We are preparing a small car and need its front windscreen wiper module: the motor and linkage that swing the two wiper arms.
The arms, switch, fuse and wiring loom are ours and are already fixed.

1. Volume: 300,000 modules a year.
2. Both arms sweep the same way together, each through 80 to 105 degrees.
3. The arm seats are 463 mm apart. Their axes lean away from each other by 10 degrees, to follow the glass.
4. Each arm hub takes a serrated cone of taper 1:3, 10 mm at its wide end, under an M8 nut.
5. Each arm presses its blade on the glass with 8 N, 450 mm from the axis.
6. Supply is 12 V. Slow speed is at most 55 sweeps (there and back) a minute, fast speed at least 55, and the two are at least 15 apart. Running current stays under 5 A.
7. Our plug takes five 6.3 x 0.8 mm blades in a row, 9 mm apart: fast, slow, park return, supply, earth. Switched off, the car joins park return to slow. The arms must then finish their sweep and stop within 5 degrees of its end.
8. Wind must not move parked arms.
9. If a blade is frozen to the glass at park, the module may stall, but nothing may break or stay bent.
10. Everything, moving parts included, fits in 650 x 170 x 150 mm.
11. Mass is under 2.8 kg.
12. It fastens to the body with M6 screws. You may choose where. Motor hum must not drum in the body.
13. It works in rain, salt and dust, from -30 to +80 °C.
14. Life is two million sweeps.

**Design reasoning**

**What a frozen blade does to the linkage**

Wiping is light work. The hard case is a blade frozen at park. The arm winds up elastically until the motor stalls, and close to the end of the sweep the crank has a large mechanical advantage.

I take a motor that stalls at no more than 0.9 N m, also in the cold and at the 14 V of a car with its engine running, and a 50:1 worm gear. At a friction of 0.08 the gear passes on 57 %, so the crank gets 0.9 x 50 x 0.57 = 26 N m. If the arm winds up by 13 degrees, the crank stands about 41 degrees past its dead centre. The rod then carries 26 / (0.036 x sin 41°) = 1100 N. The rods also slant, so I design for 1250 N in a rod and 55 N m at a spindle. A motor of 1.3 N m would give the crank 1.3 x 50 x 0.57 = 37 N m, which takes the levers, the brace's seam and the gear housing's ribs past yield.

**One turning crank, two rods**

A reversing motor could swing the arms directly, but it needs a controller, and the car offers only plain fast and slow lines. A motor that always turns one way, with a crank, needs none. The dead centres set the ends of the sweep.

One rod could drive the near lever, with a second rod tying the two levers together. That tie would be about 456 mm long, and the far blade would collect the play of four joints. Two rods from one crank pin are 272 and 195 mm long, with two joints to each blade.

A crank of 36 mm and levers of 50 mm give 2 x asin(36/50) = 92 degrees. Both levers point to the same side, so the arms sweep together. The spindles lean apart, so plain pins would bind. Every joint is a 12 mm steel ball in an acetal socket.

**A tube that dips under the crank**

The frame is a 20 x 1.5 mm steel tube with a zinc die-cast pivot housing crimped on each end. A pressed channel from the same sheet would be open on one side, and its torsional stiffness would be about a hundredth of the tube's (65 against 7500 mm⁴). That matters, because the crank pulls from beside and above the frame.

A straight tube would stand in the crank's way, so it dips. The rivet head under the crank pin clears the saddle over the tube by 1.2 mm. The upper ball is 43.5 mm above the tube's axis. 1250 N x 43.5 mm over a section modulus of 375 mm³ gives 145 MPa against a yield of 235, which leaves 90 for the sideways bending on top, still to be worked out.

The gearbox hangs under a 2 mm pressed plate, welded to the tube by its saddle. The rods try to tip the gearbox, so a 4 mm brace under the plate leads that moment from the gearbox screws into the tube.

**Spindles, levers and rods**

Each 10 mm spindle runs in two sintered bushes. The lever's ball stands 8 mm above the barrel's foot, level with the lower bush, so the rod's pull goes almost straight into that bush. A wave washer takes up end play and an O-ring keeps rain out of the bore.

The spindles are C45, induction hardened to about 50 HRC and 2.5 mm deep between their riveted tails and their threads. 55 N m over 153 mm³ at the ring groove is 360 MPa of shear, where untreated C45 yields at about 200. The soft core inside the hard case sees 360 x 2.5 / 4.6 = 196 MPa, barely under that yield, so the case depth must be proven on samples.

The levers are 4 mm S355. 55 N m over 206 mm³ at the spindle hole gives 267 MPa. At 3 mm it would be 357, above the yield of 355.

The rods are 2 mm strip pressed to a U. Flat strip 27 mm wide would buckle over 272 mm at about 500 N. The U is about ten times stiffer.

**A worm gear that helps to hold the arms**

One worm stage gives 50:1 at 37 mm centres. A 70:1 wheel with the same teeth would grow from 63 to 88 mm across. Spur gears would need several stages and would not hold the arms at rest. The lead angle is 6.5 degrees, below the friction angle of 7.3 degrees that a friction of 0.12 gives on 20-degree flanks, so the worm locks at that friction, though not at 0.08.

At stall the wheel's teeth carry 26 / 0.0315 = 825 N, and the worm passes this as thrust through its domed tip into a hardened plug. The wheel is acetal, moulded on its shaft and hobbed. Its teeth are thicker than half a pitch, and the steel thread is thinner to match.

**Finding park without electronics**

A brass plate on the wheel's face feeds the motor through spring fingers after switch-off. A 38-degree window breaks the supply, and a tab then shorts the motor to brake it. At park the crank is within 4 degrees of both dead centres. If it stops 15 degrees late, the arms are still only about 3 degrees from the end.

**Keeping hum in and water out**

There are three mounts: one on the near housing's neck, one on a raised ear of the plate, one beyond the far spindle. Only EPDM lies between the frame and the metal clamped to the body. Two sleeves limit how far the body screws squeeze the rubber. At the near mount the shank of the mounting nut sets the squeeze, between its flange and a washer.

Foam rings seal the ball joints. The gear cover closes on a sponge gasket, resin seals the blades, and a polypropylene shield surrounds the gearbox, with openings for plate, tube, motor and plug.

**Processes for 300,000 a year**

- Plate, brace, levers, crank and rods are stamped. That asks for one thickness each and holes well inside the edge.
- Pivot housings (zinc) and gear housing (aluminium) are die cast, with draft and even walls, then reamed.
- Spindles, output shaft and ball studs are cold headed. The spindles' and shaft's grooves and threads are rolled. The spindles are then induction hardened, and baked after plating so that hydrogen can't crack them.
- Sockets are moulded straight into the rods. Cover and shield are injection moulded.
- Steel is zinc plated, the frame after welding. Journals and the greased worm stay bare.
- Motor, bushes, screws, washers, snap rings, O-rings and rivets are bought.

**Order of assembly**

1. Weld plate and brace to the tube, and plate the frame.
2. Rivet spindles and ball studs into the levers. Fit them in their housings and crimp these to the tube in a jig.
3. Build the gearbox: worm, plug, motor, wheel, then the cover with its soldered leads.
4. Screw the gearbox to the plate and tighten the crank at its park angle.
5. Fit seals and snap on the rods, the lower one first.
6. Add the rubber mounts and the shield. Test both speeds and parking.

**Check against the brief**

1. Volume: not shown. The processes suit it, but cycle times and tool cavities must be worked out; output to be tested.
2. Sweep: met, 92 degrees each, same direction.
3. Seats: met, 463 mm at the cones, 10 degrees apart.
4. Arm hubs: met, 1:3 cone, nominally 10 mm at its wide end (9.95 in the model), and M8 thread.
5. Blade pressure: 8 N x 0.45 m = 3.6 N m passes through the near housing's neck at every sweep. To be tested, with life.
6. Speeds: 2250 / 50 = 45 and 3250 / 50 = 65 sweeps a minute, and 42 W / 12 V = 3.5 A. Met at the motor's rating; to be tested with arms, as a motor with so low a stall torque slows more under load.
7. Plug: met, five 6.3 x 0.8 mm blades 9 mm apart, in your order. Parking: to be tested, since it depends on the brake.
8. Wind: to be tested. At a friction of 0.08 the worm alone would not lock. The dead centre then helps, as the arms hardly turn the crank. The wind's pull must be worked out, and the lead angle cut if it turns the worm.
9. Frozen blade: not shown yet, and to be tested. At a friction of 0.08 the crank gets 26 N m, which with the slant puts about 1150 N in a rod. At the 1250 N I design for, the ball's height adds twist, and the levers reach about their yield at the surface. So do the end of the brace's seam and the tips of the gear housing's ribs. All three need more section, or the motor less stall torque. The wheel's teeth should stand a short stall in the cold, but not a long one when hot, so the protector must trip before they yield. An arm blocked rigidly beside a dead centre loads the linkage further; the arm then bends or slips on its cone, and the motor's thermal protector cuts out. That stays open: the 13 degrees are assumed, and I must ask you for the arm's stiffness.
10. Room: met, about 565 x 145 x 127 mm with the rods at their ends of travel.
11. Mass: about 2.4 kg by estimate; to be weighed.
12. Mounting: met for M6, with a wide washer under the screw at each sleeve, as the sleeves' bore is 10 mm. These washers aren't in the model yet. Hum: to be tested.
13. Weather and temperature: to be tested.
14. Life: to be tested. The near neck is the weak spot, at an estimated 70 MPa of alternating stress in its worst corner. Handbooks give die-cast zinc 48 to 57 at 500 million cycles, so the corner must be thickened unless data for two million allow 70.

One clearance is also tight: the 1.2 mm under the crank pin falls to 0.8 mm when the output shaft drops by its end play. The tolerances of cone, crank and saddle must still be summed.

design.py (build123d, millimetres) builds the pieces and their assembly, and ends with product, the parts list, where each made piece names the folder of its shop programs. Its other words: bodies: what moves as one, the first standing still; joins: how the copies of a body hold; joints: a tree, each at 0 in the pose drawn; flexible: thin and springy; loops: pins that close a linkage; couples: gears, screws, belts and cables; cables: drawn only; order: each copy with the way it comes from, and how far; show: about six seconds of the product at work; stands: false if it is held, hung or bolted down; mounted: what a wall, door or bench holds; bends: pressed aside as the other moves; part_of: the larger machine; in_place: wound, tied or threaded where it sits; yearly: how many are made in a year; spec: the ratings, loads, sizes and flows of such a product; lead: screwed in along its way. Part 1 of 2:

FILE: design.py
"""Front windscreen wiper module: worm gear motor, crank, two rods and two spindles on a tube frame."""
from math import acos, atan2, cos, degrees, hypot, pi, radians, sin, sqrt, tan

from build123d import *


# Frame. Heights count from the top of the motor plate, x and y from the output shaft.
DECK_HEIGHT = 73
TUBE_D, TUBE_WALL, TUBE_BEND, TUBE_Z = 20, 1.5, 100, -7
TUBE_RUN = [Vector(46.5, -197.5, 1), Vector(40, -108, TUBE_Z), Vector(34, 40, TUBE_Z), Vector(42, 152, 7)]
DENT_R, DENT_OUT, DENT_FROM, DENT_TO = 4.5, 11.3, 11, 27
PLATE_T, PLATE_BEND, PLATE_HOLE, SCREW_HOLE = 2, 4, 26, 6.6
PLATE_FRONT, PLATE_BACK, FLANGE_DROP, FLANGE_END = -50, 15, 6.5, 28.5
EAR_ROOT, EAR_SLOPE, EAR_LENGTH, EAR_BACK, EAR_EYE = -41, 32, 36, -17, (23, -30)
SADDLE_ENDS, WELD_MARKS = (54, 119), (63, 79, 95, 111)
GEAR_YAW = -9
BRACE_T, BRACE_ENDS = 4, (58, 123)

# Rubber mounts, for M6 body screws
GROMMET_D, GROMMET_H, EYE_HOLE, EYE_D, EYE_H, SLEEVE_D, SLEEVE_WALL = 23.5, 9, 18, 31, 5, 12, 1
NEAR_EYE_D, NEAR_EYE_H, NEAR_EYE_HOLE, NEAR_GROMMET_D, NEAR_GROMMET_H = 25, 10.5, 16, 21, 14.5
GROMMET_SQUEEZE, GROMMET_GRIP = 1, 0.6
NUT_FLANGE, NUT_BOSS_D, NUT_BOSS_H, NUT_THREAD, NUT_BORE = 1.5, 11.5, 6.5, 6, 8
NUT_TAIL, NUT_FLARE, MOUNT_WASHER = 10.4, 13, (10.5, 20, 2)  # the tail is flared over an ISO 7089 M10 washer

# Pivots. Heights count from the foot of the barrel.
BARREL_D, BARREL_H, NECK_W, RIB, DRAFT, CORE_DRAFT = 18.4, 38, 17.5, 2.8, 0.6, 1.3
COLLAR_L, STUB_SLOPE, BARREL_PARTING = 3.5, 11, 2
STUB_L, STUB_PLAY, STUB_RIBS, STUB_CORES = 34.5, 0.3, (4.4, 5), [(6.4, 3), (4.4, 30.5)]
NEAR_NECK, NEAR_STUB_Z, NEAR_RIB_TOP, NEAR_EYE, NEAR_LEAN = 72.5, 2, 32, (0, 56, 3), 2
NEAR_POCKETS_END, NEAR_FLARE = 41.5, (22, 51)  # past its pockets the neck flares into the eye, under the nut's flange: width and place
FAR_NECK, FAR_STUB_Z, FAR_RIB_TOP, FAR_EYE, EYE_ARM = 35, 8.5, 31, (4.5, -36, 32), (10, 4)
SPINDLE_D, JOURNAL_PLAY, BUSH_WALL, BUSH_L, BUSH_OVER = 10, 0.05, 1.5, 10, 0.04  # bushes go into H7 seats on a mandrel, which sizes their bores to H7
SHIM_D, SHIM_T, RECESS, RING_WIRE, CORD, SEAL_ROOM = 14, 0.5, 1, 0.8, 1.8, 2.4
WAVE_T, WAVE_GAP, WAVE_FREE = 0.4, 0.55, 1  # presses with 37 N
TAPER = 1 / 3  # of the serrated cones that take the wiper arms and the crank, each under an M8 nut
CONE_FROM, CONE_TO, SPINDLE_TIP, ARM_THREAD, ARM_PITCH = 42, 47.5, 58, 8, 1.25
LEVER_Z, SERRATION_D, RIVET_HEAD = -1.5, 10, 1.3  # a rolled serration bites into the lever

# Linkage
LEVER_R, LEVER_W, LINK_T = 50, 19, 4
CRANK_R, CRANK_W, CRANK_T, CRANK_Z, CRANK_RISE, CRANK_KNEE, CRANK_SLOPE, CRANK_PARK = 36, 24, 6, 2.5, 5, 8.5, 25, 180
BALL_D, STUD_NECK, STUD_COLLAR, LEVER_BALL, CRANK_BALLS = 12, 8, 2, 9.5, (10, 23)
COLLAR_D, BALL_FLAT, CRANK_SEAT, LOCK_WASHER = BALL_D + 0.3, 5, 5, 0.8
CRANK_NECK, CRANK_FLANGE = 10, (15, 1.5)  # of the double ball stud
NEAR_ROD, FAR_ROD, ROD_T, ROD_DEPTH, ROD_END = 272, 195, 2, 8, 14.5
ROD_EYE, ROD_PILOT, ROD_PILOT_AT = 17.5, 6, 16
NEAR_BACK, FAR_BACK = (12.8, 5.9), (12, 4)  # width and shoulder radius of the U
SHORT_FLAT, LONG_FLAT = (24, 22, 33), (27, 52, 24)  # width, where the U begins, angle of the flare
SOCKET_D, SOCKET_H, DOME_D, DOME_H, VENT_D = 21, 2.6, 15, 7.6, 2.5
SOCKET_PLAY, SOCKET_LIP, LIP_GROOVE = 0.15, 0.2, (13.6, 15.6, 1.6)  # the groove lets the lip spread under about 200 N
WIDE_SEAL, SMALL_SEAL = (33, 8.5), (25, 4.5)  # diameter and height of the rim
WIDE_FREE, SMALL_FREE, SEAL_BORE, SEAL_LAND = 10.8, 9.6, 11.8, 16  # free heights; the sockets squeeze the lands by 28 to 31 %

# Gearbox, all of it under the plate and the shield
MODULE, TEETH, FACE, HELIX, CENTRES, WORM_Z = 1.25, 50, 12, 6.5, 37, -42  # packed with lithium gear grease
TOOTH_GAIN = 0.45  # the acetal teeth are thicker than half a pitch, the steel thread thinner
WHEEL_RIM, WHEEL_WEB, WHEEL_RIBS, WHEEL_RIB = 5.1, 2.5, TEETH // 2, 1.5  # a rib backs every second tooth
WHEEL_D = MODULE * TEETH / cos(radians(HELIX))
WORM_D, WORM_LEAD = 2 * CENTRES - WHEEL_D, pi * WHEEL_D / TEETH
WORM_THREAD, WORM_NECK, WORM_GROOVE, WORM_PIN, WORM_HUB, WORM_COLLAR = (-11, 9.5), 7.7, 1.5, 6, 10, 14
WORM_END, WORM_COLLAR_AT, WORM_SHOULDER, WORM_TIP, WORM_DOME, WORM_FLOAT = -38, (-29.9, -18), 12.5, 21, 20, 0.1
DRIVE_AF, DRIVE_PLAY, DRIVE_DEPTH = 6, 0.2, 7.5  # the motor's hexagon floats in the worm, which has two bearings of its own
WORM_BUSH_L, HUB_BUSH_L, SHAFT_BUSH_L, END_PLAY = 6, 8, 12, 0.3
SHAFT_D, SHAFT_FOOT, SHAFT_HEAD, SHAFT_TIP, SHAFT_SHIM, SHAFT_WIRE = 12, -44.5, (18, 8), 17.3, (18, 1), 1
CEILING, RIM, CASE_WALL, CASE_DRAFT, CHAMBER_R, RIM_W = -33, -55, 2.5, 2, 34.5, 3.5
FIXING_R, FIXING_ANGLES = 25.4, (84, 207, 298)  # three M6 fixings on a 50.8 circle, spaced to clear the saddle
COVER_SCREWS, LUG_D, COVER_HOLE = [(0, 42), (32.5, 26.5), (30, -29.5), (-24.5, -34), (-53, 19)], 10.6, 4.5
NOSE_D, NOSE_END, POCKET, PLUG_D, PLUG_L = 14.5, -29.5, (-13, 31.5), 10, 8
MOTOR_D, MOTOR_L, MOTOR_FACE, MOTOR_FLANGE = 57, 62, 41, 5
SPIGOT_D, MOTOR_SHAFT, MOTOR_SCREWS, LEAD_WINDOW = 16, 8, 22, (-26, -16, -52.5, -35.5)
GASKET_T, GASKET_SQUEEZE, MOTOR_GASKET_T, MOTOR_SQUEEZE, COVER_T, COVER_LIP = 2, 0.35, 0.5, 0.2, 2.5, (2, 5.5)
PARK_RADII, PARK_T, PARK_PLAY, PARK_WINDOW, BRAKE_TAB = (2.5, 21.5), 0.5, 0.15, 38, 20  # window and tab in degrees
PEG_R, PEG_D, PEG_HEAD = 5.2, 2.5, (3.8, 0.7)
BLADE_W, BLADE_T, BLADE_L, BLADE_DETENT = 6.3, 0.8, 11, (1.65, 4)  # DIN 46244 blades: fast, slow, park return, supply, earth
BLADE_X, RIVET_Y, BLADE_Y, RIVET_D, RIVET_DOME = (-13, -4, 5, 14, 23), 14, 10, 2, 1.2
SHROUD_H, SHROUD_WALL, POTTING_T, LATCH = 13, 1.8, 2.5, (5, 1.5, 4)  # the latch's width, height and ramp
FINGER_T, FINGER_W, FINGER_REACH, FINGER_FREE = 0.4, 4, 22, 6  # bent 6 degrees further than it sits: 1.9 mm and 2 N at the contact
LEAD_D, LEAD_X, LEAD_CLIPS = 1.8, (-24, -21, -18), (23, 5)
SHIELD_SCREWS, SHIELD_SEAT = [(10, -22), (-37, 10), (10, 32)], -67
SHIELD_WALL, SHIELD_BAND, SHIELD_TOP = 2, 9, -7
SHIELD_PLAN = [(-51, -33), (-40, -45), (-22, -45), (3, -51), (33, -50), (35, -46), (47, -50), (46, 34), (28, 52), (-62, 52)]
SHIELD_BROW = [(-42, -30), (-40, -42), (-35, -47), (-20, -47.5), (0, -47.5), (0, -30)]

WHEEL_UNDER = WORM_Z - FACE / 2
BOSS_TOP = -PLATE_T - BRACE_T
COVER_Z = RIM - GASKET_T * (1 - GASKET_SQUEEZE)
RIVET_HOLE = RIVET_D + 0.1
FINGER_Z = COVER_Z + BLADE_T
COVER_UNDER = COVER_Z - COVER_T
DOWN = (Align.CENTER, Align.CENTER, Align.MAX)


def turned(*profile):
    """A body of revolution about z from (radius, height) corners."""
    with BuildPart() as body:
        with BuildSketch(Plane.XZ):
            Polygon(*profile, align=None)
        revolve()
    return body.part


def drafted(outline, low, parting, high, draft):
    """A prism that is widest at the parting and tapers both ways."""
    with BuildPart() as body:
        for end in (low, high):
            if end != parting:
                with BuildPart(mode=Mode.PRIVATE) as half:
                    with BuildSketch(Plane.XY.offset(parting)):
                        add(outline)
                    extrude(amount=abs(end - parting), taper=draft)
                add(half.part if end > parting else half.part.mirror(Plane.XY.offset(parting)))
    return body.part


def disc(d, spot=(0, 0)):
    with BuildSketch() as outline:
        with Locations(spot):
            Circle(d / 2)
    return outline.sketch


def oblong(x0, x1, y0, y1, r):
    with BuildSketch() as outline:
        with Locations(((x0 + x1) / 2, (y0 + y1) / 2)):
            RectangleRounded(x1 - x0, y1 - y0, r)
    return outline.sketch


def strip(run, t, r, width):
    """Strip bent along its middle line in y and z."""
    with BuildPart() as body:
        with BuildSketch(Plane.YZ):
            with BuildLine():
                FilletPolyline(*run, radius=r + t / 2)
            trace(line_width=t)
        extrude(amount=width / 2, both=True)
    return body.part


def ring(bore, outside, height):
    return turned((bore / 2, 0), (outside / 2, 0), (outside / 2, height), (bore / 2, height))


def facing(start, goal):
    """A place at start with y toward goal and x level."""
    run = (goal - start).normalized()
    across = run.cross(Vector(0, 0, 1))
    return Plane(start, x_dir=across, z_dir=across.cross(run)).location


# ---- Frame
TUBE_ENDS = facing(TUBE_RUN[0], TUBE_RUN[1]) * Rot(0, NEAR_LEAN, 0), facing(TUBE_RUN[3], TUBE_RUN[2])
SADDLE = Rot(0, 0, -GEAR_YAW) * facing(TUBE_RUN[1], TUBE_RUN[2])
EAR = Pos(EAR_ROOT, 0, 0) * Rot(0, EAR_SLOPE, 0) * Pos(-EAR_EYE[0], EAR_EYE[1], -PLATE_T / 2)
NUT_SHANK = NEAR_GROMMET_H - GROMMET_SQUEEZE
FIXINGS = [(FIXING_R * cos(a), FIXING_R * sin(a)) for a in map(radians, FIXING_ANGLES)]


def tube_stock(d):
    with BuildPart() as bar:
        with BuildLine():
            FilletPolyline(*TUBE_RUN, radius=TUBE_BEND)
        with BuildSketch(Plane(TUBE_RUN[0], z_dir=TUBE_RUN[1] - TUBE_RUN[0])):
            Circle(d / 2)
        sweep()
    return bar.part


def dents(r):
    """The four long crimping punches round a tube's end."""
    with BuildPart() as punch:
        with BuildSketch():
            with Locations((0, (DENT_FROM + DENT_TO) / 2)):
                SlotCenterToCenter(DENT_TO - DENT_FROM, 2 * r, rotation=90)
            split(bisect_by=Plane.YZ)
        revolve(axis=Axis.Y)
    return [Rot(0, 45 + 90 * k, 0) * Pos(DENT_OUT, 0, 0) * punch.part for k in range(4)]


def make_frame_tube():
    with BuildPart() as bore:
        add(tube_stock(TUBE_D - 2 * TUBE_WALL))
        add([end * dent for end in TUBE_ENDS for dent in dents(DENT_R + TUBE_WALL)], mode=Mode.SUBTRACT)
    with BuildPart() as tube:
        add(tube_stock(TUBE_D))
        add([end * dent for end in TUBE_ENDS for dent in dents(DENT_R)], mode=Mode.SUBTRACT)
        add(bore.part, mode=Mode.SUBTRACT)
    return tube.part


def plate_form(depth):
    """All that lies under the plate's top face (depth 0) or under its bottom face."""
    slope, r = radians(EAR_SLOPE), TUBE_D / 2 + PLATE_T - depth
    root, across_tube = EAR_ROOT - depth * tan(slope / 2), Plane(SADDLE * Rot(90, 0, 0))
    foot = sqrt((TUBE_D / 2 + PLATE_T + PLATE_BEND) ** 2 - (PLATE_BEND - TUBE_Z) ** 2) + 0.2
    with BuildPart() as form:
        with BuildSketch(Plane.XZ.offset(-PLATE_FRONT - depth)) as section:
            Polygon((root, -depth), (root - 45, 45 * tan(slope) - depth), (root - 45, -25), (70, -25), (70, -depth), align=None)
            fillet(section.vertices().sort_by_distance((root, -depth, 0))[0], PLATE_BEND + depth)
        extrude(amount=depth - 110)
        fillet([e for e in form.edges().group_by(Axis.Y)[0] if e.center().Z > -PLATE_T - 1 and e.center().X > root - 40], PLATE_BEND + PLATE_T - depth)
        with BuildSketch(across_tube):
            with Locations((-foot, 0)):
                Rectangle(70, 60, align=(Align.MIN, Align.CENTER))
        extrude(amount=-200, mode=Mode.SUBTRACT)
        with BuildSketch(across_tube.offset(-40)) as saddle:
            Polygon((-foot, -TUBE_Z - depth), (-foot, -18), (r, -18), (r, 0), (0, 0), (0, -TUBE_Z - depth), align=None)
            Circle(r)
            fillet(saddle.vertices().sort_by_distance((-8, -TUBE_Z - depth, 0))[0], PLATE_BEND + depth)
        extrude(amount=-120)
    return form.part


def plate_outline():
    tip, relief = EAR_ROOT - EAR_LENGTH * cos(radians(EAR_SLOPE)), PLATE_FRONT + PLATE_BEND + PLATE_T
    notch, near, far = ((SADDLE * Pos(x, y, 0)).position for x, y in ((-13.2, SADDLE_ENDS[0]), (15, SADDLE_ENDS[0]), (15, SADDLE_ENDS[1])))
    with BuildSketch() as outline:
        Polygon((tip, PLATE_FRONT + 2.5), (EAR_ROOT, PLATE_FRONT + 2), (EAR_ROOT + 8, PLATE_FRONT - 1), (FLANGE_END, PLATE_FRONT - 1), (FLANGE_END, relief),
                (notch.X - 1, relief), (notch.X, notch.Y), (near.X, near.Y), (far.X, far.Y),
                (17, PLATE_BACK), (12, 34), (-10, 34), (-27, 12), (-35, EAR_BACK), (tip, EAR_BACK), align=None)
        fillet([v for v in outline.vertices() if tip < v.X < 20 and v.Y > relief], 7)
        fillet([v for v in outline.vertices() if v.X < tip + 0.1 or abs(v.Y - relief) < 0.1], 1)
    return outline.sketch


def make_motor_plate():
    with BuildPart() as plate:
        add(plate_form(0))
        add(plate_form(PLATE_T), mode=Mode.SUBTRACT)
        with BuildSketch(Plane.XY.offset(-FLANGE_DROP)):
            add(plate_outline())
        extrude(amount=40, mode=Mode.INTERSECT)
        Hole(PLATE_HOLE / 2)
        with Locations(*FIXINGS):
            Hole(SCREW_HOLE / 2)
        with Locations(EAR):
            Cylinder(EYE_HOLE / 2, 2 * PLATE_T, mode=Mode.SUBTRACT)
        with Locations(*[SADDLE * Pos(0, y, TUBE_D / 2 + PLATE_T + 3.7) for y in WELD_MARKS]):
            Cylinder(4, 10, rotation=(0, 90, 0), mode=Mode.SUBTRACT)  # prints of the spot welds
    return plate.part


def make_brace():
    """Lies under the motor plate and leads the rods' tipping moment from the gearbox screws into the tube"""
    flank = sqrt((TUBE_D / 2) ** 2 - (BOSS_TOP - TUBE_Z) ** 2)
    seam = [(SADDLE * Pos(-flank, y, 0)).position for y in BRACE_ENDS]
    with BuildPart() as brace:
        with BuildSketch(Plane.XY.offset(BOSS_TOP)) as outline:
            Polygon(*[(p.X, p.Y) for p in seam], (15.5, 24), (11.5, 33.5), (-9.5, 33.5), (-26, 12), (-34, EAR_BACK - 2), (0, -38), align=None)
            fillet([v for v in outline.vertices() if v.X < 15], 7)
            Circle(PLATE_HOLE / 2, mode=Mode.SUBTRACT)
            with Locations(*FIXINGS):
                Circle(SCREW_HOLE / 2, mode=Mode.SUBTRACT)
        extrude(amount=BRACE_T)
    return brace.part


def make_grommet():
    bore, r, h, groove = (SLEEVE_D - GROMMET_GRIP) / 2, GROMMET_D / 2, GROMMET_H / 2, PLATE_T / 2
    with BuildPart() as grommet:
        add(turned((bore, -h), (r, -h), (r, -groove), (EYE_HOLE / 2, -groove), (EYE_HOLE / 2, groove), (r, groove), (r, h), (bore, h)))
        fillet([e for e in grommet.edges().filter_by(GeomType.CIRCLE) if e.radius > r - 0.1 and abs(e.arc_center.Z) > h - 0.1], 1.2)
    return grommet.part


def make_near_grommet():
    """One of two halves, from the middle of the eye. They are slim, because the rod's whole force passes round them"""
    bore, shank, r = (SLEEVE_D - GROMMET_GRIP) / 2, (NEAR_EYE_HOLE + GROMMET_GRIP) / 2, NEAR_GROMMET_D / 2
    with BuildPart() as grommet:
        add(turned((bore, 0.5), (shank, 0.5), (shank, NEAR_EYE_H / 2), (r, NEAR_EYE_H / 2), (r, NEAR_GROMMET_H / 2), (bore, NEAR_GROMMET_H / 2)))
        fillet(grommet.edges().group_by(Axis.Z)[-1].sort_by(SortBy.LENGTH)[-1], 1)
    return grommet.part


def make_sleeve():
    return ring(SLEEVE_D - 2 * SLEEVE_WALL, SLEEVE_D, GROMMET_H - GROMMET_SQUEEZE)


def make_mounting_nut():
    """Its shank sets the squeeze of both grommet halves, between its flange and the washer that its tail is flared over."""
    r, boss, top, bore = GROMMET_D / 2, NUT_BOSS_D / 2, NUT_FLANGE + NUT_BOSS_H, NUT_BORE / 2
    foot = -NUT_SHANK - MOUNT_WASHER[2]
    with BuildPart() as nut:
        add(turned((bore, foot - 0.3), (bore + 0.7, foot - 1), (NUT_FLARE / 2, foot - 1), (NUT_FLARE / 2, foot), (NUT_TAIL / 2, foot), (NUT_TAIL / 2, -NUT_SHANK),
                   (SLEEVE_D / 2, -NUT_SHANK), (SLEEVE_D / 2, 0), (r, 0), (r, NUT_FLANGE), (boss, NUT_FLANGE), (boss, top), (NUT_THREAD / 2, top), (NUT_THREAD / 2, -1), (bore, -1)))
        fillet([e for e in nut.edges().filter_by(GeomType.CIRCLE) if e.radius > r - 0.1 or e.radius > boss - 0.1 and e.arc_center.Z > top - 1], 0.4)
    return nut.part


# ---- Pivots
TOP_SHIM = BARREL_H - RECESS
TOP_BUSH = TOP_SHIM - SEAL_ROOM - BUSH_L
LOW_BUSH = WAVE_GAP + SHIM_T
PIVOT_BORE, PIVOT_WAIST = SPINDLE_D + 2 * BUSH_WALL, BARREL_H / 2


def beam(*stations):
    """A drafted beam along y through stations of (width, x, y, underside, parting, top)."""
    with BuildPart() as body:
        for width, x, y, low, parting, high in stations:
            side = [(width / 2 - abs(z - parting) * tan(radians(DRAFT)), z) for z in (low, parting, high)]
            with BuildSketch(Plane.XZ.offset(-y)):
                Polygon(*[(x + w, z) for w, z in side], *[(x - w, z) for w, z in side[::-1]], align=None)
        loft(ruled=True)
    return body.part


def stub():
    """Collar and stub, from the tube's end: an H at the mouth, where the rod bends it most, then a cross between the seats of the dents."""
    r, lean, slope = (TUBE_D - STUB_PLAY) / 2 - TUBE_WALL, 0.3, Rot(-STUB_SLOPE, 0, 0)
    along, reach, drop = slope * Rot(-90, 0, 0), TUBE_D / 2 + 2, tan(radians(STUB_SLOPE))
    tip_z, (upright, level) = -STUB_L * drop, STUB_RIBS
    with BuildPart() as shank:
        add(along * turned((0, -3), (r, -3), (r, STUB_L - 1), (r - 0.6, STUB_L + 3), (0, STUB_L + 3)))
        with BuildSketch(Plane.YZ):
            Polygon((-2, reach), (-2, tip_z - reach), (STUB_L - lean, tip_z - reach), (STUB_L, tip_z), (STUB_L - 2 * lean, reach), align=None)
        extrude(amount=reach, both=True, mode=Mode.INTERSECT)
        plans = [oblong(x, x + 10, DENT_FROM - 1, DENT_TO, 1.5) for x in (upright / 2 - 0.4, 0.4 - upright / 2 - 10)]
        plans += [disc(d, (0, y)) for d, y in STUB_CORES]
        for (low, parting, high), side, keep in (((-4, 10, 10), 1, Keep.TOP), ((-15, -15, -1), -1, Keep.BOTTOM)):
            add([drafted(plan, low, parting, high, 2).split(Plane(slope).offset(side * level / 2), keep) for plan in plans], mode=Mode.SUBTRACT)
        add([slope * dent for dent in dents(DENT_R + TUBE_WALL)], mode=Mode.SUBTRACT)
    with BuildPart() as collar:
        add(along * turned((0, -8), (TUBE_D / 2, -8), (TUBE_D / 2, 4), (0, 4)))
        with BuildSketch(Plane.YZ):
            Polygon((-COLLAR_L, 0), (lean - COLLAR_L, -reach), (-reach * drop, -reach), (0, 0), (-lean, reach), (lean - COLLAR_L, reach), align=None)
        extrude(amount=reach, both=True, mode=Mode.INTERSECT)
        add(shank.part)
    return collar.part

def pivot_housing(neck, stub_z, rib_top, ribs_end, ribs_low, pockets_end):
    bore, recess = PIVOT_BORE / 2, SHIM_D / 2 + 0.15
    with BuildPart() as housing:
        add(beam((NECK_W, 0, 2, 0.5, BARREL_PARTING, rib_top + 2), (NECK_W, 0, ribs_end, 1, stub_z, ribs_low)))
        with BuildSketch(Plane.XY.offset(1 + RIB)) as pockets:
            inner, outer = RIB / 2 + 0.3, NECK_W / 2 - RIB
            Polygon(*[(u, sqrt((BARREL_D / 2 + 0.4) ** 2 - u ** 2)) for u in (inner, outer)], (outer, pockets_end), (inner, pockets_end), align=None)
            fillet(pockets.vertices(), 0.8)
            mirror(about=Plane.YZ)
        extrude(amount=BARREL_H, dir=(0, 0, 1), taper=-CORE_DRAFT, mode=Mode.SUBTRACT)
        add(drafted(disc(BARREL_D), 0, BARREL_PARTING, BARREL_H, DRAFT))
        add(Pos(0, neck, stub_z) * stub())
        add(turned((0, 0), (recess, 0), (recess, LOW_BUSH), (bore, LOW_BUSH), (bore, TOP_SHIM), (recess, TOP_SHIM), (recess, BARREL_H), (0, BARREL_H)), mode=Mode.SUBTRACT)
    return housing.part

def make_near_housing():
    _, y, z = NEAR_EYE
    low, high, bore, clear = z - NEAR_EYE_H / 2, z + NEAR_EYE_H / 2, NEAR_EYE_HOLE / 2, GROMMET_D / 2 + 1.2
    with BuildPart() as housing:
        add(pivot_housing(NEAR_NECK, NEAR_STUB_Z, NEAR_RIB_TOP, y - 8, high, NEAR_POCKETS_END))
        add(beam(*[(width, 0, u, 1, NEAR_STUB_Z, high) for width, u in ((NECK_W, NEAR_POCKETS_END), NEAR_FLARE)]))
        add(drafted(disc(NEAR_EYE_D, (0, y)), low, NEAR_STUB_Z, high, CORE_DRAFT))
        add(beam(*[(NECK_W, 0, u, low, NEAR_STUB_Z, high) for u in (y, NEAR_NECK - COLLAR_L + 1)]))
        add(Pos(0, y) * turned((0, low), (bore + 0.25, low), (bore, z), (bore + 0.25, high), (clear, high), (clear + 0.4, high + 8), (0, high + 8)), mode=Mode.SUBTRACT)
        add(drafted(oblong(-5.5, 5.5, y + bore + 2.4, NEAR_NECK - COLLAR_L + 1, 1.2), low - 7, low - 7, high - RIB, 2), mode=Mode.SUBTRACT)  # cored from below
    return housing.part


def make_far_housing():
    """The grommet stands proud of the eye and its arm, so that only rubber and sleeve touch the car."""
    (x, y, z), cup, ribs_end = FAR_EYE, EYE_H / 2, FAR_NECK - COLLAR_L + 1
    with BuildPart() as housing:
        add(pivot_housing(FAR_NECK, FAR_STUB_Z, FAR_RIB_TOP, ribs_end, FAR_STUB_Z + 9, ribs_end - 1))
        add(beam(*[(EYE_ARM[0], x, y + u, z - cup + 0.2, z, z + cup - 0.2) for u in (0, EYE_D / 2 + 1)],
                 (EYE_ARM[1], 0, 1 - BARREL_D / 2, 0.5, BARREL_PARTING, z + cup)))  # arm of the eye
        add(drafted(disc(EYE_D, (x, y)), z - cup, z, z + cup, 2))
        for side in (1, -1):
            with BuildSketch(Plane.XY.offset(z + side * PLATE_T / 2)):
                add(disc(GROMMET_D + 2, (x, y)))
            extrude(amount=side * cup, taper=-5, mode=Mode.SUBTRACT)
        with Locations(FAR_EYE):
            Cylinder(EYE_HOLE / 2, 2 * PLATE_T, mode=Mode.SUBTRACT)
    return housing.part


def hexagon(af):
    with BuildSketch() as outline:
        RegularPolygon(af / 2, 6, major_radius=False)
    return outline.sketch


def rivet_head(d, top):
    return turned((0, top), (0, top - RIVET_HEAD), (d / 2 - 0.6, top - RIVET_HEAD), (d / 2, top - 0.6), (d / 2, top))


def cone(r, low, high):
    """A serrated seat; like threads, serrations are drawn smooth."""
    return [(r, low), (r - TAPER / 2 * (high - low), high)]


def m8_end(shoulder, tip):
    """A rolled thread, which stops one pitch short of its shoulder."""
    r, blank = ARM_THREAD / 2, (ARM_THREAD - 0.65 * ARM_PITCH) / 2
    return [(blank, shoulder), (blank, shoulder + ARM_PITCH), (r, shoulder + ARM_PITCH), (r, tip - 1.5), (r - 1.5, tip), (1, tip), (0, tip - 0.4)]


def make_spindle():
    r, groove = (SPINDLE_D - JOURNAL_PLAY) / 2, TOP_SHIM + SHIM_T
    root = SPINDLE_D / 2 - RING_WIRE / 2
    with BuildPart() as spindle:
        add(turned((0, LEVER_Z - LINK_T), (SERRATION_D / 2, LEVER_Z - LINK_T), (SERRATION_D / 2, LEVER_Z), (SHIM_D / 2, LEVER_Z), (SHIM_D / 2, 0), (r, 0),
                   (r, groove), (root, groove), (root, groove + RING_WIRE + 0.1), (r, groove + RING_WIRE + 0.1), *cone(r, CONE_FROM, CONE_TO), *m8_end(CONE_TO, SPINDLE_TIP)))
        add(rivet_head(SERRATION_D + 3, LEVER_Z - LINK_T))
    return spindle.part


def make_wave_washer():
    """Two waves, at their free height."""
    r, swing = SHIM_D / 2 + 0.1, WAVE_FREE - WAVE_T
    with BuildPart() as washer:
        with BuildSketch(Plane.YZ):
            with BuildLine():
                ThreePointArc((-r, swing / 2 + 0.03), (0, -swing / 2), (r, swing / 2 + 0.03))
            trace(line_width=WAVE_T)
        extrude(amount=r, both=True)
        add(Pos(0, 0, -WAVE_FREE) * ring(SPINDLE_D + 0.3, SHIM_D - 0.2, 2 * WAVE_FREE), mode=Mode.INTERSECT)
    return washer.part


def make_snap_ring(shaft, wire):
    with BuildPart() as clip:
        with BuildSketch(Plane.XZ):
            with Locations((shaft / 2, wire / 2)):
                Circle(wire / 2)
        revolve(revolution_arc=335)
    return clip.part


def make_o_ring(bore):
    with BuildPart() as seal:
        Torus((bore + CORD) / 2, CORD / 2)
    return seal.part


# ---- Linkage
CRANK_CONE = CRANK_Z - 0.6
CRANK_BORE = SHAFT_D - JOURNAL_PLAY - TAPER * (CRANK_Z - CRANK_CONE) - 0.05  # at its wide end, before the nut draws it into the serration
CRANK_RUN = [(-CRANK_W / 2, CRANK_T / 2), (CRANK_KNEE, CRANK_T / 2),
             (CRANK_KNEE + CRANK_RISE / tan(radians(CRANK_SLOPE)), CRANK_RISE + CRANK_T / 2), (CRANK_R + CRANK_W / 2, CRANK_RISE + CRANK_T / 2)]


def make_lever():
    with BuildPart() as lever:
        with BuildSketch():
            add(oblong(-LEVER_W / 2, LEVER_R / 2 + 4, -LEVER_W / 2, LEVER_W / 2, 3))
            with Locations((LEVER_R * 0.75, 0)):
                SlotCenterToCenter(LEVER_R / 2, LEVER_W)
            Circle(SERRATION_D / 2, mode=Mode.SUBTRACT)
            add(disc(STUD_NECK, (LEVER_R, 0)), mode=Mode.SUBTRACT)
        extrude(amount=LINK_T)
    return lever.part


def make_crank():
    with BuildPart() as crank:
        add(strip(CRANK_RUN, CRANK_T, CRANK_T, CRANK_W))
        with BuildSketch():
            add(oblong(-CRANK_W / 2, CRANK_W / 2, CRANK_RUN[0][0], CRANK_RUN[-1][0], 9))
            add(disc(CRANK_NECK, (0, CRANK_R)), mode=Mode.SUBTRACT)
        extrude(amount=CRANK_RISE + CRANK_T, mode=Mode.INTERSECT)
        add(turned((0, 0), *cone(CRANK_BORE / 2, 0, CRANK_T + 1), (0, CRANK_T + 1)), mode=Mode.SUBTRACT)
    return crank.part


def ball_stud(grip, neck_d, *balls):
    r, neck = BALL_D / 2, neck_d / 2
    with BuildPart() as stud:
        add(turned((0, -grip), (neck, -grip), (neck, 0), (COLLAR_D / 2, 0), (COLLAR_D / 2, STUD_COLLAR), (neck, STUD_COLLAR + 1), (neck, balls[-1]), (0, balls[-1])))
        with Locations(*[(0, 0, z) for z in balls]):
            Sphere(r)
        split(bisect_by=Plane.XY.offset(balls[-1] + BALL_FLAT), keep=Keep.BOTTOM)
        add(rivet_head(neck_d + 3.5, -grip))
    return stud.part


def make_ball_stud():
    return ball_stud(LINK_T, STUD_NECK, LEVER_BALL)


def make_double_ball_stud():
    with BuildPart() as stud:
        add(ball_stud(CRANK_T, CRANK_NECK, *CRANK_BALLS))
        add(ring(CRANK_NECK, *CRANK_FLANGE))
    return stud.part


def rod_form(length, back, flats, depth):
    """All that lies under a rod's top face (depth 0) or under its bottom face."""
    (width, shoulder), wide = back, 24
    necks = flats[0][1], length - flats[1][1]
    spread = [(wide - width / 2) / tan(radians(flare)) for _, _, flare in flats]
    side = [(wide, -30), (wide, necks[0] - spread[0]), (width / 2, necks[0]), (width / 2, necks[1]), (wide, necks[1] + spread[1]), (wide, length + 30)]
    with BuildPart() as form:
        with BuildSketch(Plane.XY.offset(ROD_T / 2 - depth)) as plan:
            Polygon(*side, *[(-x, y) for x, y in side[::-1]], align=None)
            fillet([v for v in plan.vertices() if -30 < v.Y < length + 30], 12)
            if depth:
                offset(amount=-depth, kind=Kind.INTERSECTION)
        extrude(amount=depth - 2 * ROD_DEPTH)
        fillet([e for e in form.edges().group_by(Axis.Z)[-1] if -25 < e.center().Y < length + 25], shoulder - depth)
    return form.part


def rod(length, back, flats):
    """Strip pressed to a U between two flat eyes."""
    (w0, l0, _), (w1, l1, _), low = *flats, ROD_T / 2 - ROD_DEPTH
    with BuildPart() as link:
        add(rod_form(length, back, flats, 0))
        add(rod_form(length, back, flats, ROD_T), mode=Mode.SUBTRACT)
        with BuildSketch(Plane.XY.offset(low)):
            add(oblong(-w0 / 2, w0 / 2, -ROD_END, length / 2, 2.5))
            add(oblong(-w1 / 2, w1 / 2, length / 3, length + ROD_END, 2.5))
            for y, side in ((0, 1), (length, -1)):
                add(disc(ROD_EYE, (0, y)), mode=Mode.SUBTRACT)
                add(disc(ROD_PILOT, (0, y + side * ROD_PILOT_AT)), mode=Mode.SUBTRACT)
        extrude(amount=ROD_DEPTH + 1, mode=Mode.INTERSECT)
        with BuildSketch(Plane.YZ):
            Polygon((-20, 2), (-20, -2), (l0 - 15, -2), (l0 + 6, low), (length - l1 - 6, low), (length - l1 + 15, -2), (length + 20, -2), (length + 20, 2), align=None)
        extrude(amount=w0, both=True, mode=Mode.INTERSECT)
    return link.part


def make_near_rod():
    return rod(NEAR_ROD, NEAR_BACK, (LONG_FLAT, SHORT_FLAT))


def make_far_rod():
    return rod(FAR_ROD, FAR_BACK, (SHORT_FLAT, SHORT_FLAT))


def socket(closed):
    """Moulded round the rod's eye; its lip, freed by a groove, snaps over the greased ball."""
    r, seat = SOCKET_D / 2, (BALL_D + SOCKET_PLAY) / 2
    lip = BALL_D / 2 - SOCKET_LIP
    lip_z = sqrt(seat ** 2 - lip ** 2)
    with BuildPart() as body:
        add(turned((0, -SOCKET_H), (r, -SOCKET_H), (r, -ROD_T / 2), (ROD_EYE / 2, -ROD_T / 2), (ROD_EYE / 2, ROD_T / 2), (r, ROD_T / 2), (r, SOCKET_H), (0, SOCKET_H)))
        fillet([e for e in body.edges().filter_by(GeomType.CIRCLE) if abs(e.arc_center.Z) > SOCKET_H - 0.1], 0.9)
        if closed:
            with BuildSketch(Plane.XZ):
                with BuildLine():
                    crown = RadiusArc((DOME_D / 2, SOCKET_H), (DOME_D / 4, DOME_H), -7.5)
                    Polyline(crown @ 1, (0, DOME_H), (0, SOCKET_H), crown @ 0)
                make_face()
            revolve()
            Hole(VENT_D / 2)
        Sphere(seat, mode=Mode.SUBTRACT)
        for side in (-1,) if closed else (-1, 1):
            add(turned((0, side * lip_z), (lip, side * lip_z), (lip + 0.4, side * SOCKET_H), (0, side * SOCKET_H)), mode=Mode.SUBTRACT)
            add(Pos(0, 0, side * (SOCKET_H - LIP_GROOVE[2] / 2) - LIP_GROOVE[2] / 2) * ring(*LIP_GROOVE), mode=Mode.SUBTRACT)
    return body.part


def make_closed_socket():
    return socket(True)


def make_open_socket():
    return socket(False)


def make_wide_seal():
    """A foam ring with a raised land, on which the socket above it bears and rocks."""
    (d, height), bore, land = WIDE_SEAL, SEAL_BORE / 2, SEAL_LAND / 2
    with BuildPart() as seal:
        add(turned((bore, STUD_COLLAR + 1), (CRANK_FLANGE[0] / 2, 0), (d / 2, 0), (d / 2, height), (land + 2.5, height), (land, WIDE_FREE), (bore, WIDE_FREE)))
        fillet([e for e in seal.edges().filter_by(GeomType.CIRCLE) if e.radius > d / 2 - 0.1], height / 2 - 0.1)
    return seal.part


def make_small_seal():
    """Its top falls away outward, so that the socket can rock on it."""
    (d, height), bore = SMALL_SEAL, SEAL_BORE / 2
    with BuildPart() as seal:
        add(turned((bore, 0), (d / 2, 0), (d / 2, height), (SEAL_LAND / 2, SMALL_FREE), (bore, SMALL_FREE)))
        fillet([e for e in seal.edges().filter_by(GeomType.CIRCLE) if e.radius > d / 2 - 0.1], 1.8)
    return seal.part


# ---- Gearbox
WORM_AXIS = Pos(-CENTRES, 0, WORM_Z) * Rot(90, 0, 0)
MOTOR = WORM_AXIS * Pos(0, 0, -MOTOR_FACE)
SHAFT_BORE, NOSE_BORE = (d + 2 * BUSH_WALL for d in (SHAFT_D, WORM_PIN))
SHAFT_WAIST, SHAFT_GROOVE = -18.5, SHAFT_SHIM[1] - PLATE_T + END_PLAY
TAP_DEPTH, SINK_D, GATE_PAD = 12, 11.2, CHAMBER_R + RIM_W + 0.8
LIVE_TIP, EARTH_TIP = ((x, RIVET_Y - FINGER_REACH) for x in BLADE_X[3:])
PEGS = [(PEG_R * cos(a), PEG_R * sin(a)) for a in (radians(120 * k) for k in range(3))]
TERMINAL_RUN = [(-4, BLADE_T / 2), (RIVET_Y - BLADE_Y, BLADE_T / 2), (RIVET_Y - BLADE_Y, -COVER_T - BLADE_L)]
FINGER_PAD = WHEEL_UNDER - RIVET_DOME - FINGER_Z - FINGER_T / 2
FINGER_RUN = [(-3.5, FINGER_T / 2), (4, FINGER_T / 2), (FINGER_REACH - 3.5, FINGER_PAD), (FINGER_REACH + 2.5, FINGER_PAD)]
SHROUD_END = BLADE_X[-1] + 6.5


def chamber(grow, lugs=False, back=0):
    """Plan of the room for wheel and worm, or of the rim round it."""
    with BuildSketch() as plan:
        Circle(CHAMBER_R + grow)
        add(oblong(-CENTRES - 8.3 - grow, 2 * back - 10, POCKET[0] - grow, POCKET[1] + grow + back, 3 + grow))
        if lugs:
            with Locations(*COVER_SCREWS):
                Circle(LUG_D / 2)
            fillet([v for v in plan.vertices() if any(abs(hypot(v.X - x, v.Y - y) - LUG_D / 2) < 0.01 and hypot(v.X, v.Y) < hypot(x, y) for x, y in COVER_SCREWS)], 2)
    return plan.sketch


def gear_casting():
    """The gear housing as it leaves the die."""
    roof, top, lean = CEILING + CASE_WALL, -PLATE_T, tan(radians(CASE_DRAFT))
    fall, flange = (top - roof) * lean, MOTOR_D / 2 + 0.5
    with BuildPart() as case:
        add(drafted(chamber(RIM_W + 0.4, back=4), RIM, WORM_Z, roof, CASE_DRAFT))
        add(drafted(oblong(CHAMBER_R - 2, GATE_PAD, -10, 10, 1.5), WORM_Z - 4, WORM_Z, WORM_Z + 4, CASE_DRAFT))
        for spot in COVER_SCREWS:
            add(drafted(disc(LUG_D, spot), RIM, WORM_Z, WORM_Z + 3, CASE_DRAFT))
        add(MOTOR * turned((0, 0), (flange, 0), (flange, MOTOR_FLANGE - 1.5), (0, MOTOR_FLANGE + 0.5)))
        add(WORM_AXIS * turned((0, -POCKET[0]), (NOSE_D / 2, -POCKET[0]), (NOSE_D / 2, -NOSE_END), (0, -NOSE_END)))
        add(drafted(disc(SHAFT_BORE + 2 * (CASE_WALL + fall)), roof, roof, top, CASE_DRAFT))
        for spot in FIXINGS:
            add(drafted(disc(11.5 + 2 * fall, spot), roof, roof, BOSS_TOP, CASE_DRAFT))
        for angle in FIXING_ANGLES:
            for turn, height in ((0, 18), (55, 6)):
                add(Rot(0, 0, angle + turn) * drafted(oblong(5, FIXING_R + 2, -1.6, 1.6, 0.9), roof, roof, roof + height, CASE_DRAFT))
        deck = case.faces().filter_by(Plane.XY).filter_by_position(Axis.Z, roof - 0.01, roof + 0.01).sort_by(SortBy.AREA)[-1]
        fillet([edge for wire in deck.inner_wires() for edge in wire.edges()], 0.8)
        add(drafted(chamber(0), RIM, RIM, CEILING, CASE_DRAFT), mode=Mode.SUBTRACT)
        add(turned((0, CEILING), (7.2, CEILING), (6.7, SHAFT_WAIST), (7.25, top), (0, top)), mode=Mode.SUBTRACT)
        for spot in FIXINGS:
            add(drafted(disc(4.6, spot), BOSS_TOP - TAP_DEPTH - 1, BOSS_TOP, BOSS_TOP, CASE_DRAFT), mode=Mode.SUBTRACT)
            add(drafted(disc(7, spot), CEILING, CEILING, BOSS_TOP - TAP_DEPTH - 7, CASE_DRAFT + 1), mode=Mode.SUBTRACT)
        for spot in COVER_SCREWS:
            add(drafted(disc(3.1, spot), RIM, RIM, RIM + 8, CASE_DRAFT), mode=Mode.SUBTRACT)
        add(MOTOR * drafted(disc(SPIGOT_D - 0.7), 0, 0, 12, CASE_DRAFT), mode=Mode.SUBTRACT)
        add(Pos(0, MOTOR_FACE) * Rot(90, 0, 0) * drafted(oblong(*LEAD_WINDOW, 3), 0, 0, 12, CASE_DRAFT), mode=Mode.SUBTRACT)
        add(WORM_AXIS * drafted(disc(NOSE_BORE - 0.8), -POCKET[0] - 2, -NOSE_END, -NOSE_END, CASE_DRAFT), mode=Mode.SUBTRACT)
    return case.part


def drilled(d, depth, wide=0, wide_depth=0):
    """A drilled hole from z = 0 downward, perhaps tapped or reamed wider at its mouth."""
    mouth = [(wide / 2, 0), (wide / 2, -wide_depth), (d / 2, -wide_depth)] if wide else [(d / 2, 0)]
    return turned((0, 0), *mouth, (d / 2, -depth), (0, -depth - 0.3 * d))


MOTOR_SINKS = [MOTOR * Pos(0, y, MOTOR_FLANGE - 0.7) for y in (MOTOR_SCREWS, -MOTOR_SCREWS)]


def make_gear_housing():
    with BuildPart() as case:
        add(gear_casting())
        Hole(SHAFT_BORE / 2)
        for spot in FIXINGS:
            add(Pos(*spot, BOSS_TOP) * drilled(5, TAP_DEPTH + 3, 6, TAP_DEPTH), mode=Mode.SUBTRACT)
        for spot in COVER_SCREWS:
            add(Pos(*spot, RIM) * Rot(180, 0, 0) * drilled(3.3, TAP_DEPTH + 0.5, 4, TAP_DEPTH - 1.5), mode=Mode.SUBTRACT)
        add(MOTOR * Rot(180, 0, 0) * drilled(SPIGOT_D, 12), mode=Mode.SUBTRACT)
        add(WORM_AXIS * Pos(0, 0, -NOSE_END) * drilled(NOSE_BORE, POCKET[0] - NOSE_END + 2, PLUG_D, PLUG_L + 2), mode=Mode.SUBTRACT)
        with Locations(*MOTOR_SINKS):
            CounterSinkHole(2.75, SINK_D / 2, MOTOR_FLANGE, counter_sink_angle=90)
    return case.part


def make_output_shaft():
    """Its head is serrated for the wheel, its cone for the crank."""
    r, root, head = (SHAFT_D - JOURNAL_PLAY) / 2, (SHAFT_D - SHAFT_WIRE) / 2, SHAFT_HEAD[0] / 2
    neck, groove_top, seat = SHAFT_FOOT + SHAFT_HEAD[1], SHAFT_GROOVE + SHAFT_WIRE + 0.1, CRANK_Z + CRANK_SEAT
    return turned((0, SHAFT_FOOT), (head, SHAFT_FOOT), (head, neck), (r, neck), (r, SHAFT_GROOVE), (root, SHAFT_GROOVE), (root, groove_top), (r, groove_top),
                  *cone(r, CRANK_CONE, seat), *m8_end(seat, SHAFT_TIP))


def park_outline():
    """The return finger always runs on it. Near park the live finger runs onto the acetal in its window, and then the earth finger meets its tab."""
    with BuildSketch() as outline:
        Circle(PARK_RADII[1])
        Circle(PARK_RADII[0], mode=Mode.SUBTRACT)
        for (x, y), angle, inward, mode in ((LIVE_TIP, PARK_WINDOW, 3, Mode.SUBTRACT), (EARTH_TIP, BRAKE_TAB, 5, Mode.ADD)):
            track, turn = hypot(x, y), degrees(atan2(y, x)) - CRANK_PARK + GEAR_YAW
            half = track * sin(radians(angle / 2))
            add(Rot(0, 0, turn) * oblong(track - inward, track + 3, -half, half, 0.8), mode=mode)
        with Locations(*PEGS):
            Circle(PEG_D / 2 + PARK_PLAY, mode=Mode.SUBTRACT)
    return outline.sketch


def make_park_plate():
    with BuildPart() as plate:
        with BuildSketch():
            add(park_outline())
        extrude(amount=PARK_T)
    return plate.part

def wheel_blank():
    """The worm wheel as moulded on its shaft, before teeth and staking."""
    r, top, web, hub = WHEEL_D / 2 + MODULE, WORM_Z + FACE / 2, WHEEL_UNDER + WHEEL_WEB, CEILING - SHAFT_SHIM[1]
    with BuildPart() as wheel:
        add(turned((0, WHEEL_UNDER), (r, WHEEL_UNDER), (r - 0.12, top), (r - WHEEL_RIM, top), (r - WHEEL_RIM - 0.1, web), (12.3, web), (12, hub), (0, hub)))
        for k in range(WHEEL_RIBS):
            add(Rot(0, 0, 360 / WHEEL_RIBS * k - CRANK_PARK + GEAR_YAW) * drafted(oblong(11, r - WHEEL_RIM + 1, -WHEEL_RIB / 2, WHEEL_RIB / 2, 0.5), web, web, top - 1, 0.6))
        add(make_output_shaft(), mode=Mode.SUBTRACT)
        with BuildSketch(Plane.XY.offset(WHEEL_UNDER)):
            add(park_outline())
            offset(amount=PARK_PLAY)
        extrude(amount=PARK_T, mode=Mode.SUBTRACT)
    return wheel.part

def toothed_outline():
    pitch, pressure = WHEEL_D / 2, radians(20)
    base = pitch * cos(pressure)
    involute = lambda a: tan(a) - a
    half = lambda r: (WORM_LEAD / 2 + TOOTH_GAIN) / WHEEL_D + involute(pressure) - involute(acos(base / r))
    radii = (pitch - 1.25 * MODULE, pitch, pitch + MODULE + 0.1)
    flank = lambda k, side: [(r * cos(a), r * sin(a)) for r in radii for a in [2 * pi * k / TEETH + side * half(r)]]
    with BuildSketch() as outline:
        with BuildLine():
            for k in range(TEETH):
                rising, falling = flank(k, -1), flank(k, 1)
                ThreePointArc(*rising)
                Line(rising[2], falling[2])
                ThreePointArc(*falling)
                Line(falling[0], flank(k + 1, -1)[0])
        make_face()
    return outline.sketch


def make_worm_wheel():
    outline, twist = toothed_outline(), degrees(tan(radians(HELIX)) * 2 / WHEEL_D)
    with BuildPart() as teeth:
        for z in (-FACE / 2 - 2, FACE / 2 + 3):
            with BuildSketch(Plane.XY.offset(WORM_Z + z)):
                add(outline, rotation=twist * z - CRANK_PARK + GEAR_YAW)
        loft(ruled=True)
    with BuildPart() as wheel:
        add(wheel_blank())
        add(teeth.part, mode=Mode.INTERSECT)
        with Locations(*[(x, y, WHEEL_UNDER) for x, y in PEGS]):
            Cylinder(PEG_HEAD[0] / 2, PEG_HEAD[1], align=DOWN)
    return wheel.part


def make_worm():
    """Runs in two bushes. Its domed tip bears on the thrust plug, and its collar on the rear bush when the arms overrun."""
    r, root, neck, pin, hub = WORM_D / 2 + MODULE, WORM_D / 2 - 1.25 * MODULE, WORM_NECK / 2, (WORM_PIN - JOURNAL_PLAY) / 2, (WORM_HUB - JOURNAL_PLAY) / 2
    (start, end), (back, front), collar, flare = WORM_THREAD, WORM_COLLAR_AT, WORM_COLLAR / 2, 2.5 * MODULE * tan(radians(20))
    with BuildPart() as groove:
        with BuildLine():
            Helix(WORM_LEAD, WORM_LEAD, root)
        with BuildSketch(Plane.XZ):
            Polygon((root, -WORM_GROOVE / 2), (root + 2.5 * MODULE, -WORM_GROOVE / 2 - flare), (root + 2.5 * MODULE, WORM_GROOVE / 2 + flare), (root, WORM_GROOVE / 2), align=None)
        sweep(is_frenet=True)
    with BuildPart() as worm:
        add(turned((0, WORM_END), (hub - 0.5, WORM_END), (hub, WORM_END + 0.5), (hub, back), (collar, back), (collar, front), (neck, front), (neck, start), (r, start), (r, end - 2),
                   (neck, end + 1), (neck, WORM_SHOULDER), (pin, WORM_SHOULDER), (pin, WORM_TIP - 0.7), (pin - 0.7, WORM_TIP), (0, WORM_TIP)))
        with BuildSketch(Plane.XZ):
            with BuildLine():
                dome = CenterArc((0, WORM_TIP - WORM_DOME), WORM_DOME, 80, 10)
                Polyline(dome @ 1, (0, WORM_TIP + 1), ((dome @ 0).X, WORM_TIP + 1), dome @ 0)
            make_face()
        revolve(mode=Mode.SUBTRACT)
        with BuildSketch(Plane.XY.offset(WORM_END)):
            add(hexagon(DRIVE_AF))
        extrude(amount=DRIVE_DEPTH, mode=Mode.SUBTRACT)
        for k in range(-4, 3):
            add(Pos(0, 0, k * WORM_LEAD) * groove.part, mode=Mode.SUBTRACT)
    return worm.part


def make_motor():
    r = MOTOR_D / 2
    with BuildPart() as motor:
        add(turned((0, -MOTOR_L - 7), (9, -MOTOR_L - 7), (11, -MOTOR_L), (r, -MOTOR_L), (r, 0), (SPIGOT_D / 2 - 0.02, 0), (SPIGOT_D / 2 - 0.02, 3),
                   (MOTOR_SHAFT / 2 + 0.02, 3), (MOTOR_SHAFT / 2 + 0.02, -20), (0, -20)))
        fillet(motor.edges().filter_by(GeomType.CIRCLE).group_by(Axis.Z)[1].sort_by(SortBy.RADIUS)[-1], 4)
        with Locations((0, r + 0.3, 16 - MOTOR_L), (0, -r - 0.3, 16 - MOTOR_L)):
            Cylinder(1.2, 30, rotation=(0, 90, 0), mode=Mode.SUBTRACT)  # stakes behind the magnets
        with Locations((0, MOTOR_SCREWS), (0, -MOTOR_SCREWS)):
            Cylinder(2.5, 10, align=DOWN, mode=Mode.SUBTRACT)
    return motor.part


def make_motor_shaft():
    with BuildPart() as shaft:
        add(turned((0, -19.9), (MOTOR_SHAFT / 2, -19.9), (MOTOR_SHAFT / 2, 3), (0, 3)))
        with BuildSketch(Plane.XY.offset(3)):
            add(hexagon(DRIVE_AF - DRIVE_PLAY))
        extrude(amount=DRIVE_DEPTH - 0.5)
    return shaft.part


def make_motor_gasket():
    left, right, low, high = LEAD_WINDOW
    with BuildPart() as gasket:
        with BuildSketch():
            Circle(MOTOR_D / 2)
            Circle(SPIGOT_D / 2, mode=Mode.SUBTRACT)
            add(oblong(left + CENTRES, right + CENTRES, low - WORM_Z, high - WORM_Z, 3), mode=Mode.SUBTRACT)
            with Locations((0, MOTOR_SCREWS), (0, -MOTOR_SCREWS)):
                Circle(2.75, mode=Mode.SUBTRACT)
        extrude(amount=MOTOR_GASKET_T)
    return gasket.part


def make_gasket():
    with BuildPart() as gasket:
        with BuildSketch():
            add(chamber(RIM_W))
            add(chamber(0), mode=Mode.SUBTRACT)
        extrude(amount=GASKET_T)
    return gasket.part


def shroud(grow):
    """Rings all slots and rivets of the cover, and takes the car's plug."""
    return oblong(BLADE_X[0] + BLADE_X[-1] - SHROUD_END - grow, SHROUD_END + grow, BLADE_Y - 4.5 - grow, RIVET_Y + 3.5 + grow, 3 + grow)


def make_gear_cover():
    """Its lip stiffens it and locates the gasket; its raised lugs are drawn up onto the housing and set the squeeze."""
    (lip, lip_h), (width, catch, ramp), mouth, wall = COVER_LIP, LATCH, -COVER_T - SHROUD_H, SHROUD_END + SHROUD_WALL
    with BuildPart() as cover:
        with BuildSketch():
            add(chamber(RIM_W, lugs=True))
        extrude(amount=-COVER_T)
        with BuildSketch():
            with Locations(*COVER_SCREWS):
                Circle(LUG_D / 2)
            add(chamber(RIM_W + 0.4), mode=Mode.SUBTRACT)
        extrude(amount=RIM - COVER_Z)
        add(drafted(chamber(-0.3), 0, 0, lip_h, 2))
        with BuildSketch():
            add(chamber(-0.3 - lip))
        extrude(amount=lip_h, taper=-1, mode=Mode.SUBTRACT)
        y, x = LEAD_CLIPS
        pitch = LEAD_X[1] - LEAD_X[0]
        posts = [oblong(u - 0.7, u + 0.7, y - 1.2, y + 1.2, 0.3) for u in (LEAD_X[0] + pitch * (k - 0.5) for k in range(4))]
        posts += [oblong(x - 1.2, x + 1.2, v - 0.7, v + 0.7, 0.3) for v in (y - pitch / 2, y + pitch / 2)]
        add([drafted(post, 0, 0, 3, 1) for post in posts])  # they pinch the motor's leads to the cover, clear of the wheel
        add(drafted(shroud(SHROUD_WALL), mouth, -COVER_T, -COVER_T, 1))
        add(drafted(oblong(BLADE_X[0], BLADE_X[0] + 1.8, RIVET_Y + 4, RIVET_Y + 7, 0.5), mouth + 1, -COVER_T, -COVER_T, 0.6))  # key
        with BuildSketch(Plane.XZ.offset(0.5 - (BLADE_Y + RIVET_Y) / 2)):
            Polygon((wall - 1, mouth + 0.5), (wall - 0.3, mouth + 0.5), (wall + catch, mouth + 0.5 + ramp), (wall + catch, mouth + ramp + 1.5), (wall - 1, mouth + ramp + 1.5), align=None)
        extrude(amount=width / 2, both=True)  # the plug's latch rides up this ramp and drops behind it
        with BuildSketch(Plane.XY.offset(-COVER_T)):
            add(shroud(0))
        extrude(amount=-SHROUD_H, taper=-1, mode=Mode.SUBTRACT)
        for spot in SHIELD_SCREWS:
            add(drafted(disc(7.5, spot), SHIELD_SEAT - COVER_Z, -COVER_T, -COVER_T, 1))
            add(drafted(disc(3, spot), SHIELD_SEAT - COVER_Z, SHIELD_SEAT - COVER_Z, 0.3 - COVER_T, 0.5), mode=Mode.SUBTRACT)
        with Locations(*COVER_SCREWS):
            Hole(COVER_HOLE / 2)
        with Locations(*[(x, RIVET_Y) for x in BLADE_X]):
            Cylinder(RIVET_HOLE / 2, COVER_T, align=DOWN, mode=Mode.SUBTRACT)
        for x in BLADE_X:
            with BuildSketch(Plane.YZ.offset(x)):
                front, back = BLADE_Y - BLADE_T / 2 - 0.1, BLADE_Y + BLADE_T / 2 + 0.1
                Polygon((front, 0), (front, -COVER_T), (back, -COVER_T), (back, -0.7), (back + 0.7, 0), align=None)
            extrude(amount=BLADE_W / 2 + 0.1, both=True, mode=Mode.SUBTRACT)
    return cover.part


def make_potting():
    """Poured into the shroud, it seals the blades' slots and the rivets."""
    with BuildPart() as resin:
        with BuildSketch():
            add(shroud(0))
        extrude(amount=-POTTING_T, taper=-1)
        with Locations(*[(x, BLADE_Y) for x in BLADE_X]):
            Box(BLADE_W, BLADE_T, POTTING_T, align=DOWN, mode=Mode.SUBTRACT)
        add([Pos(x, RIVET_Y, 1) * make_rivet(1) for x in BLADE_X], mode=Mode.SUBTRACT)
    return resin.part


def make_terminal():
    with BuildPart() as terminal:
        add(strip(TERMINAL_RUN, BLADE_T, BLADE_T, BLADE_W))
        chamfer(terminal.edges().filter_by(Axis.Y).group_by(Axis.Z)[0], 1)
        Hole(RIVET_HOLE / 2)
        with Locations((0, TERMINAL_RUN[-1][0], TERMINAL_RUN[-1][1] + BLADE_DETENT[1])):
            Cylinder(BLADE_DETENT[0] / 2, 2 * BLADE_T, rotation=(90, 0, 0), mode=Mode.SUBTRACT)
    return terminal.part


def finger_outline(end):
    root, blade = BLADE_W / 2, FINGER_W / 2
    side = [(root, FINGER_RUN[0][0]), (root, 2), (blade, 3.2), (blade, end)]
    return side + [(-x, y) for x, y in side[::-1]]
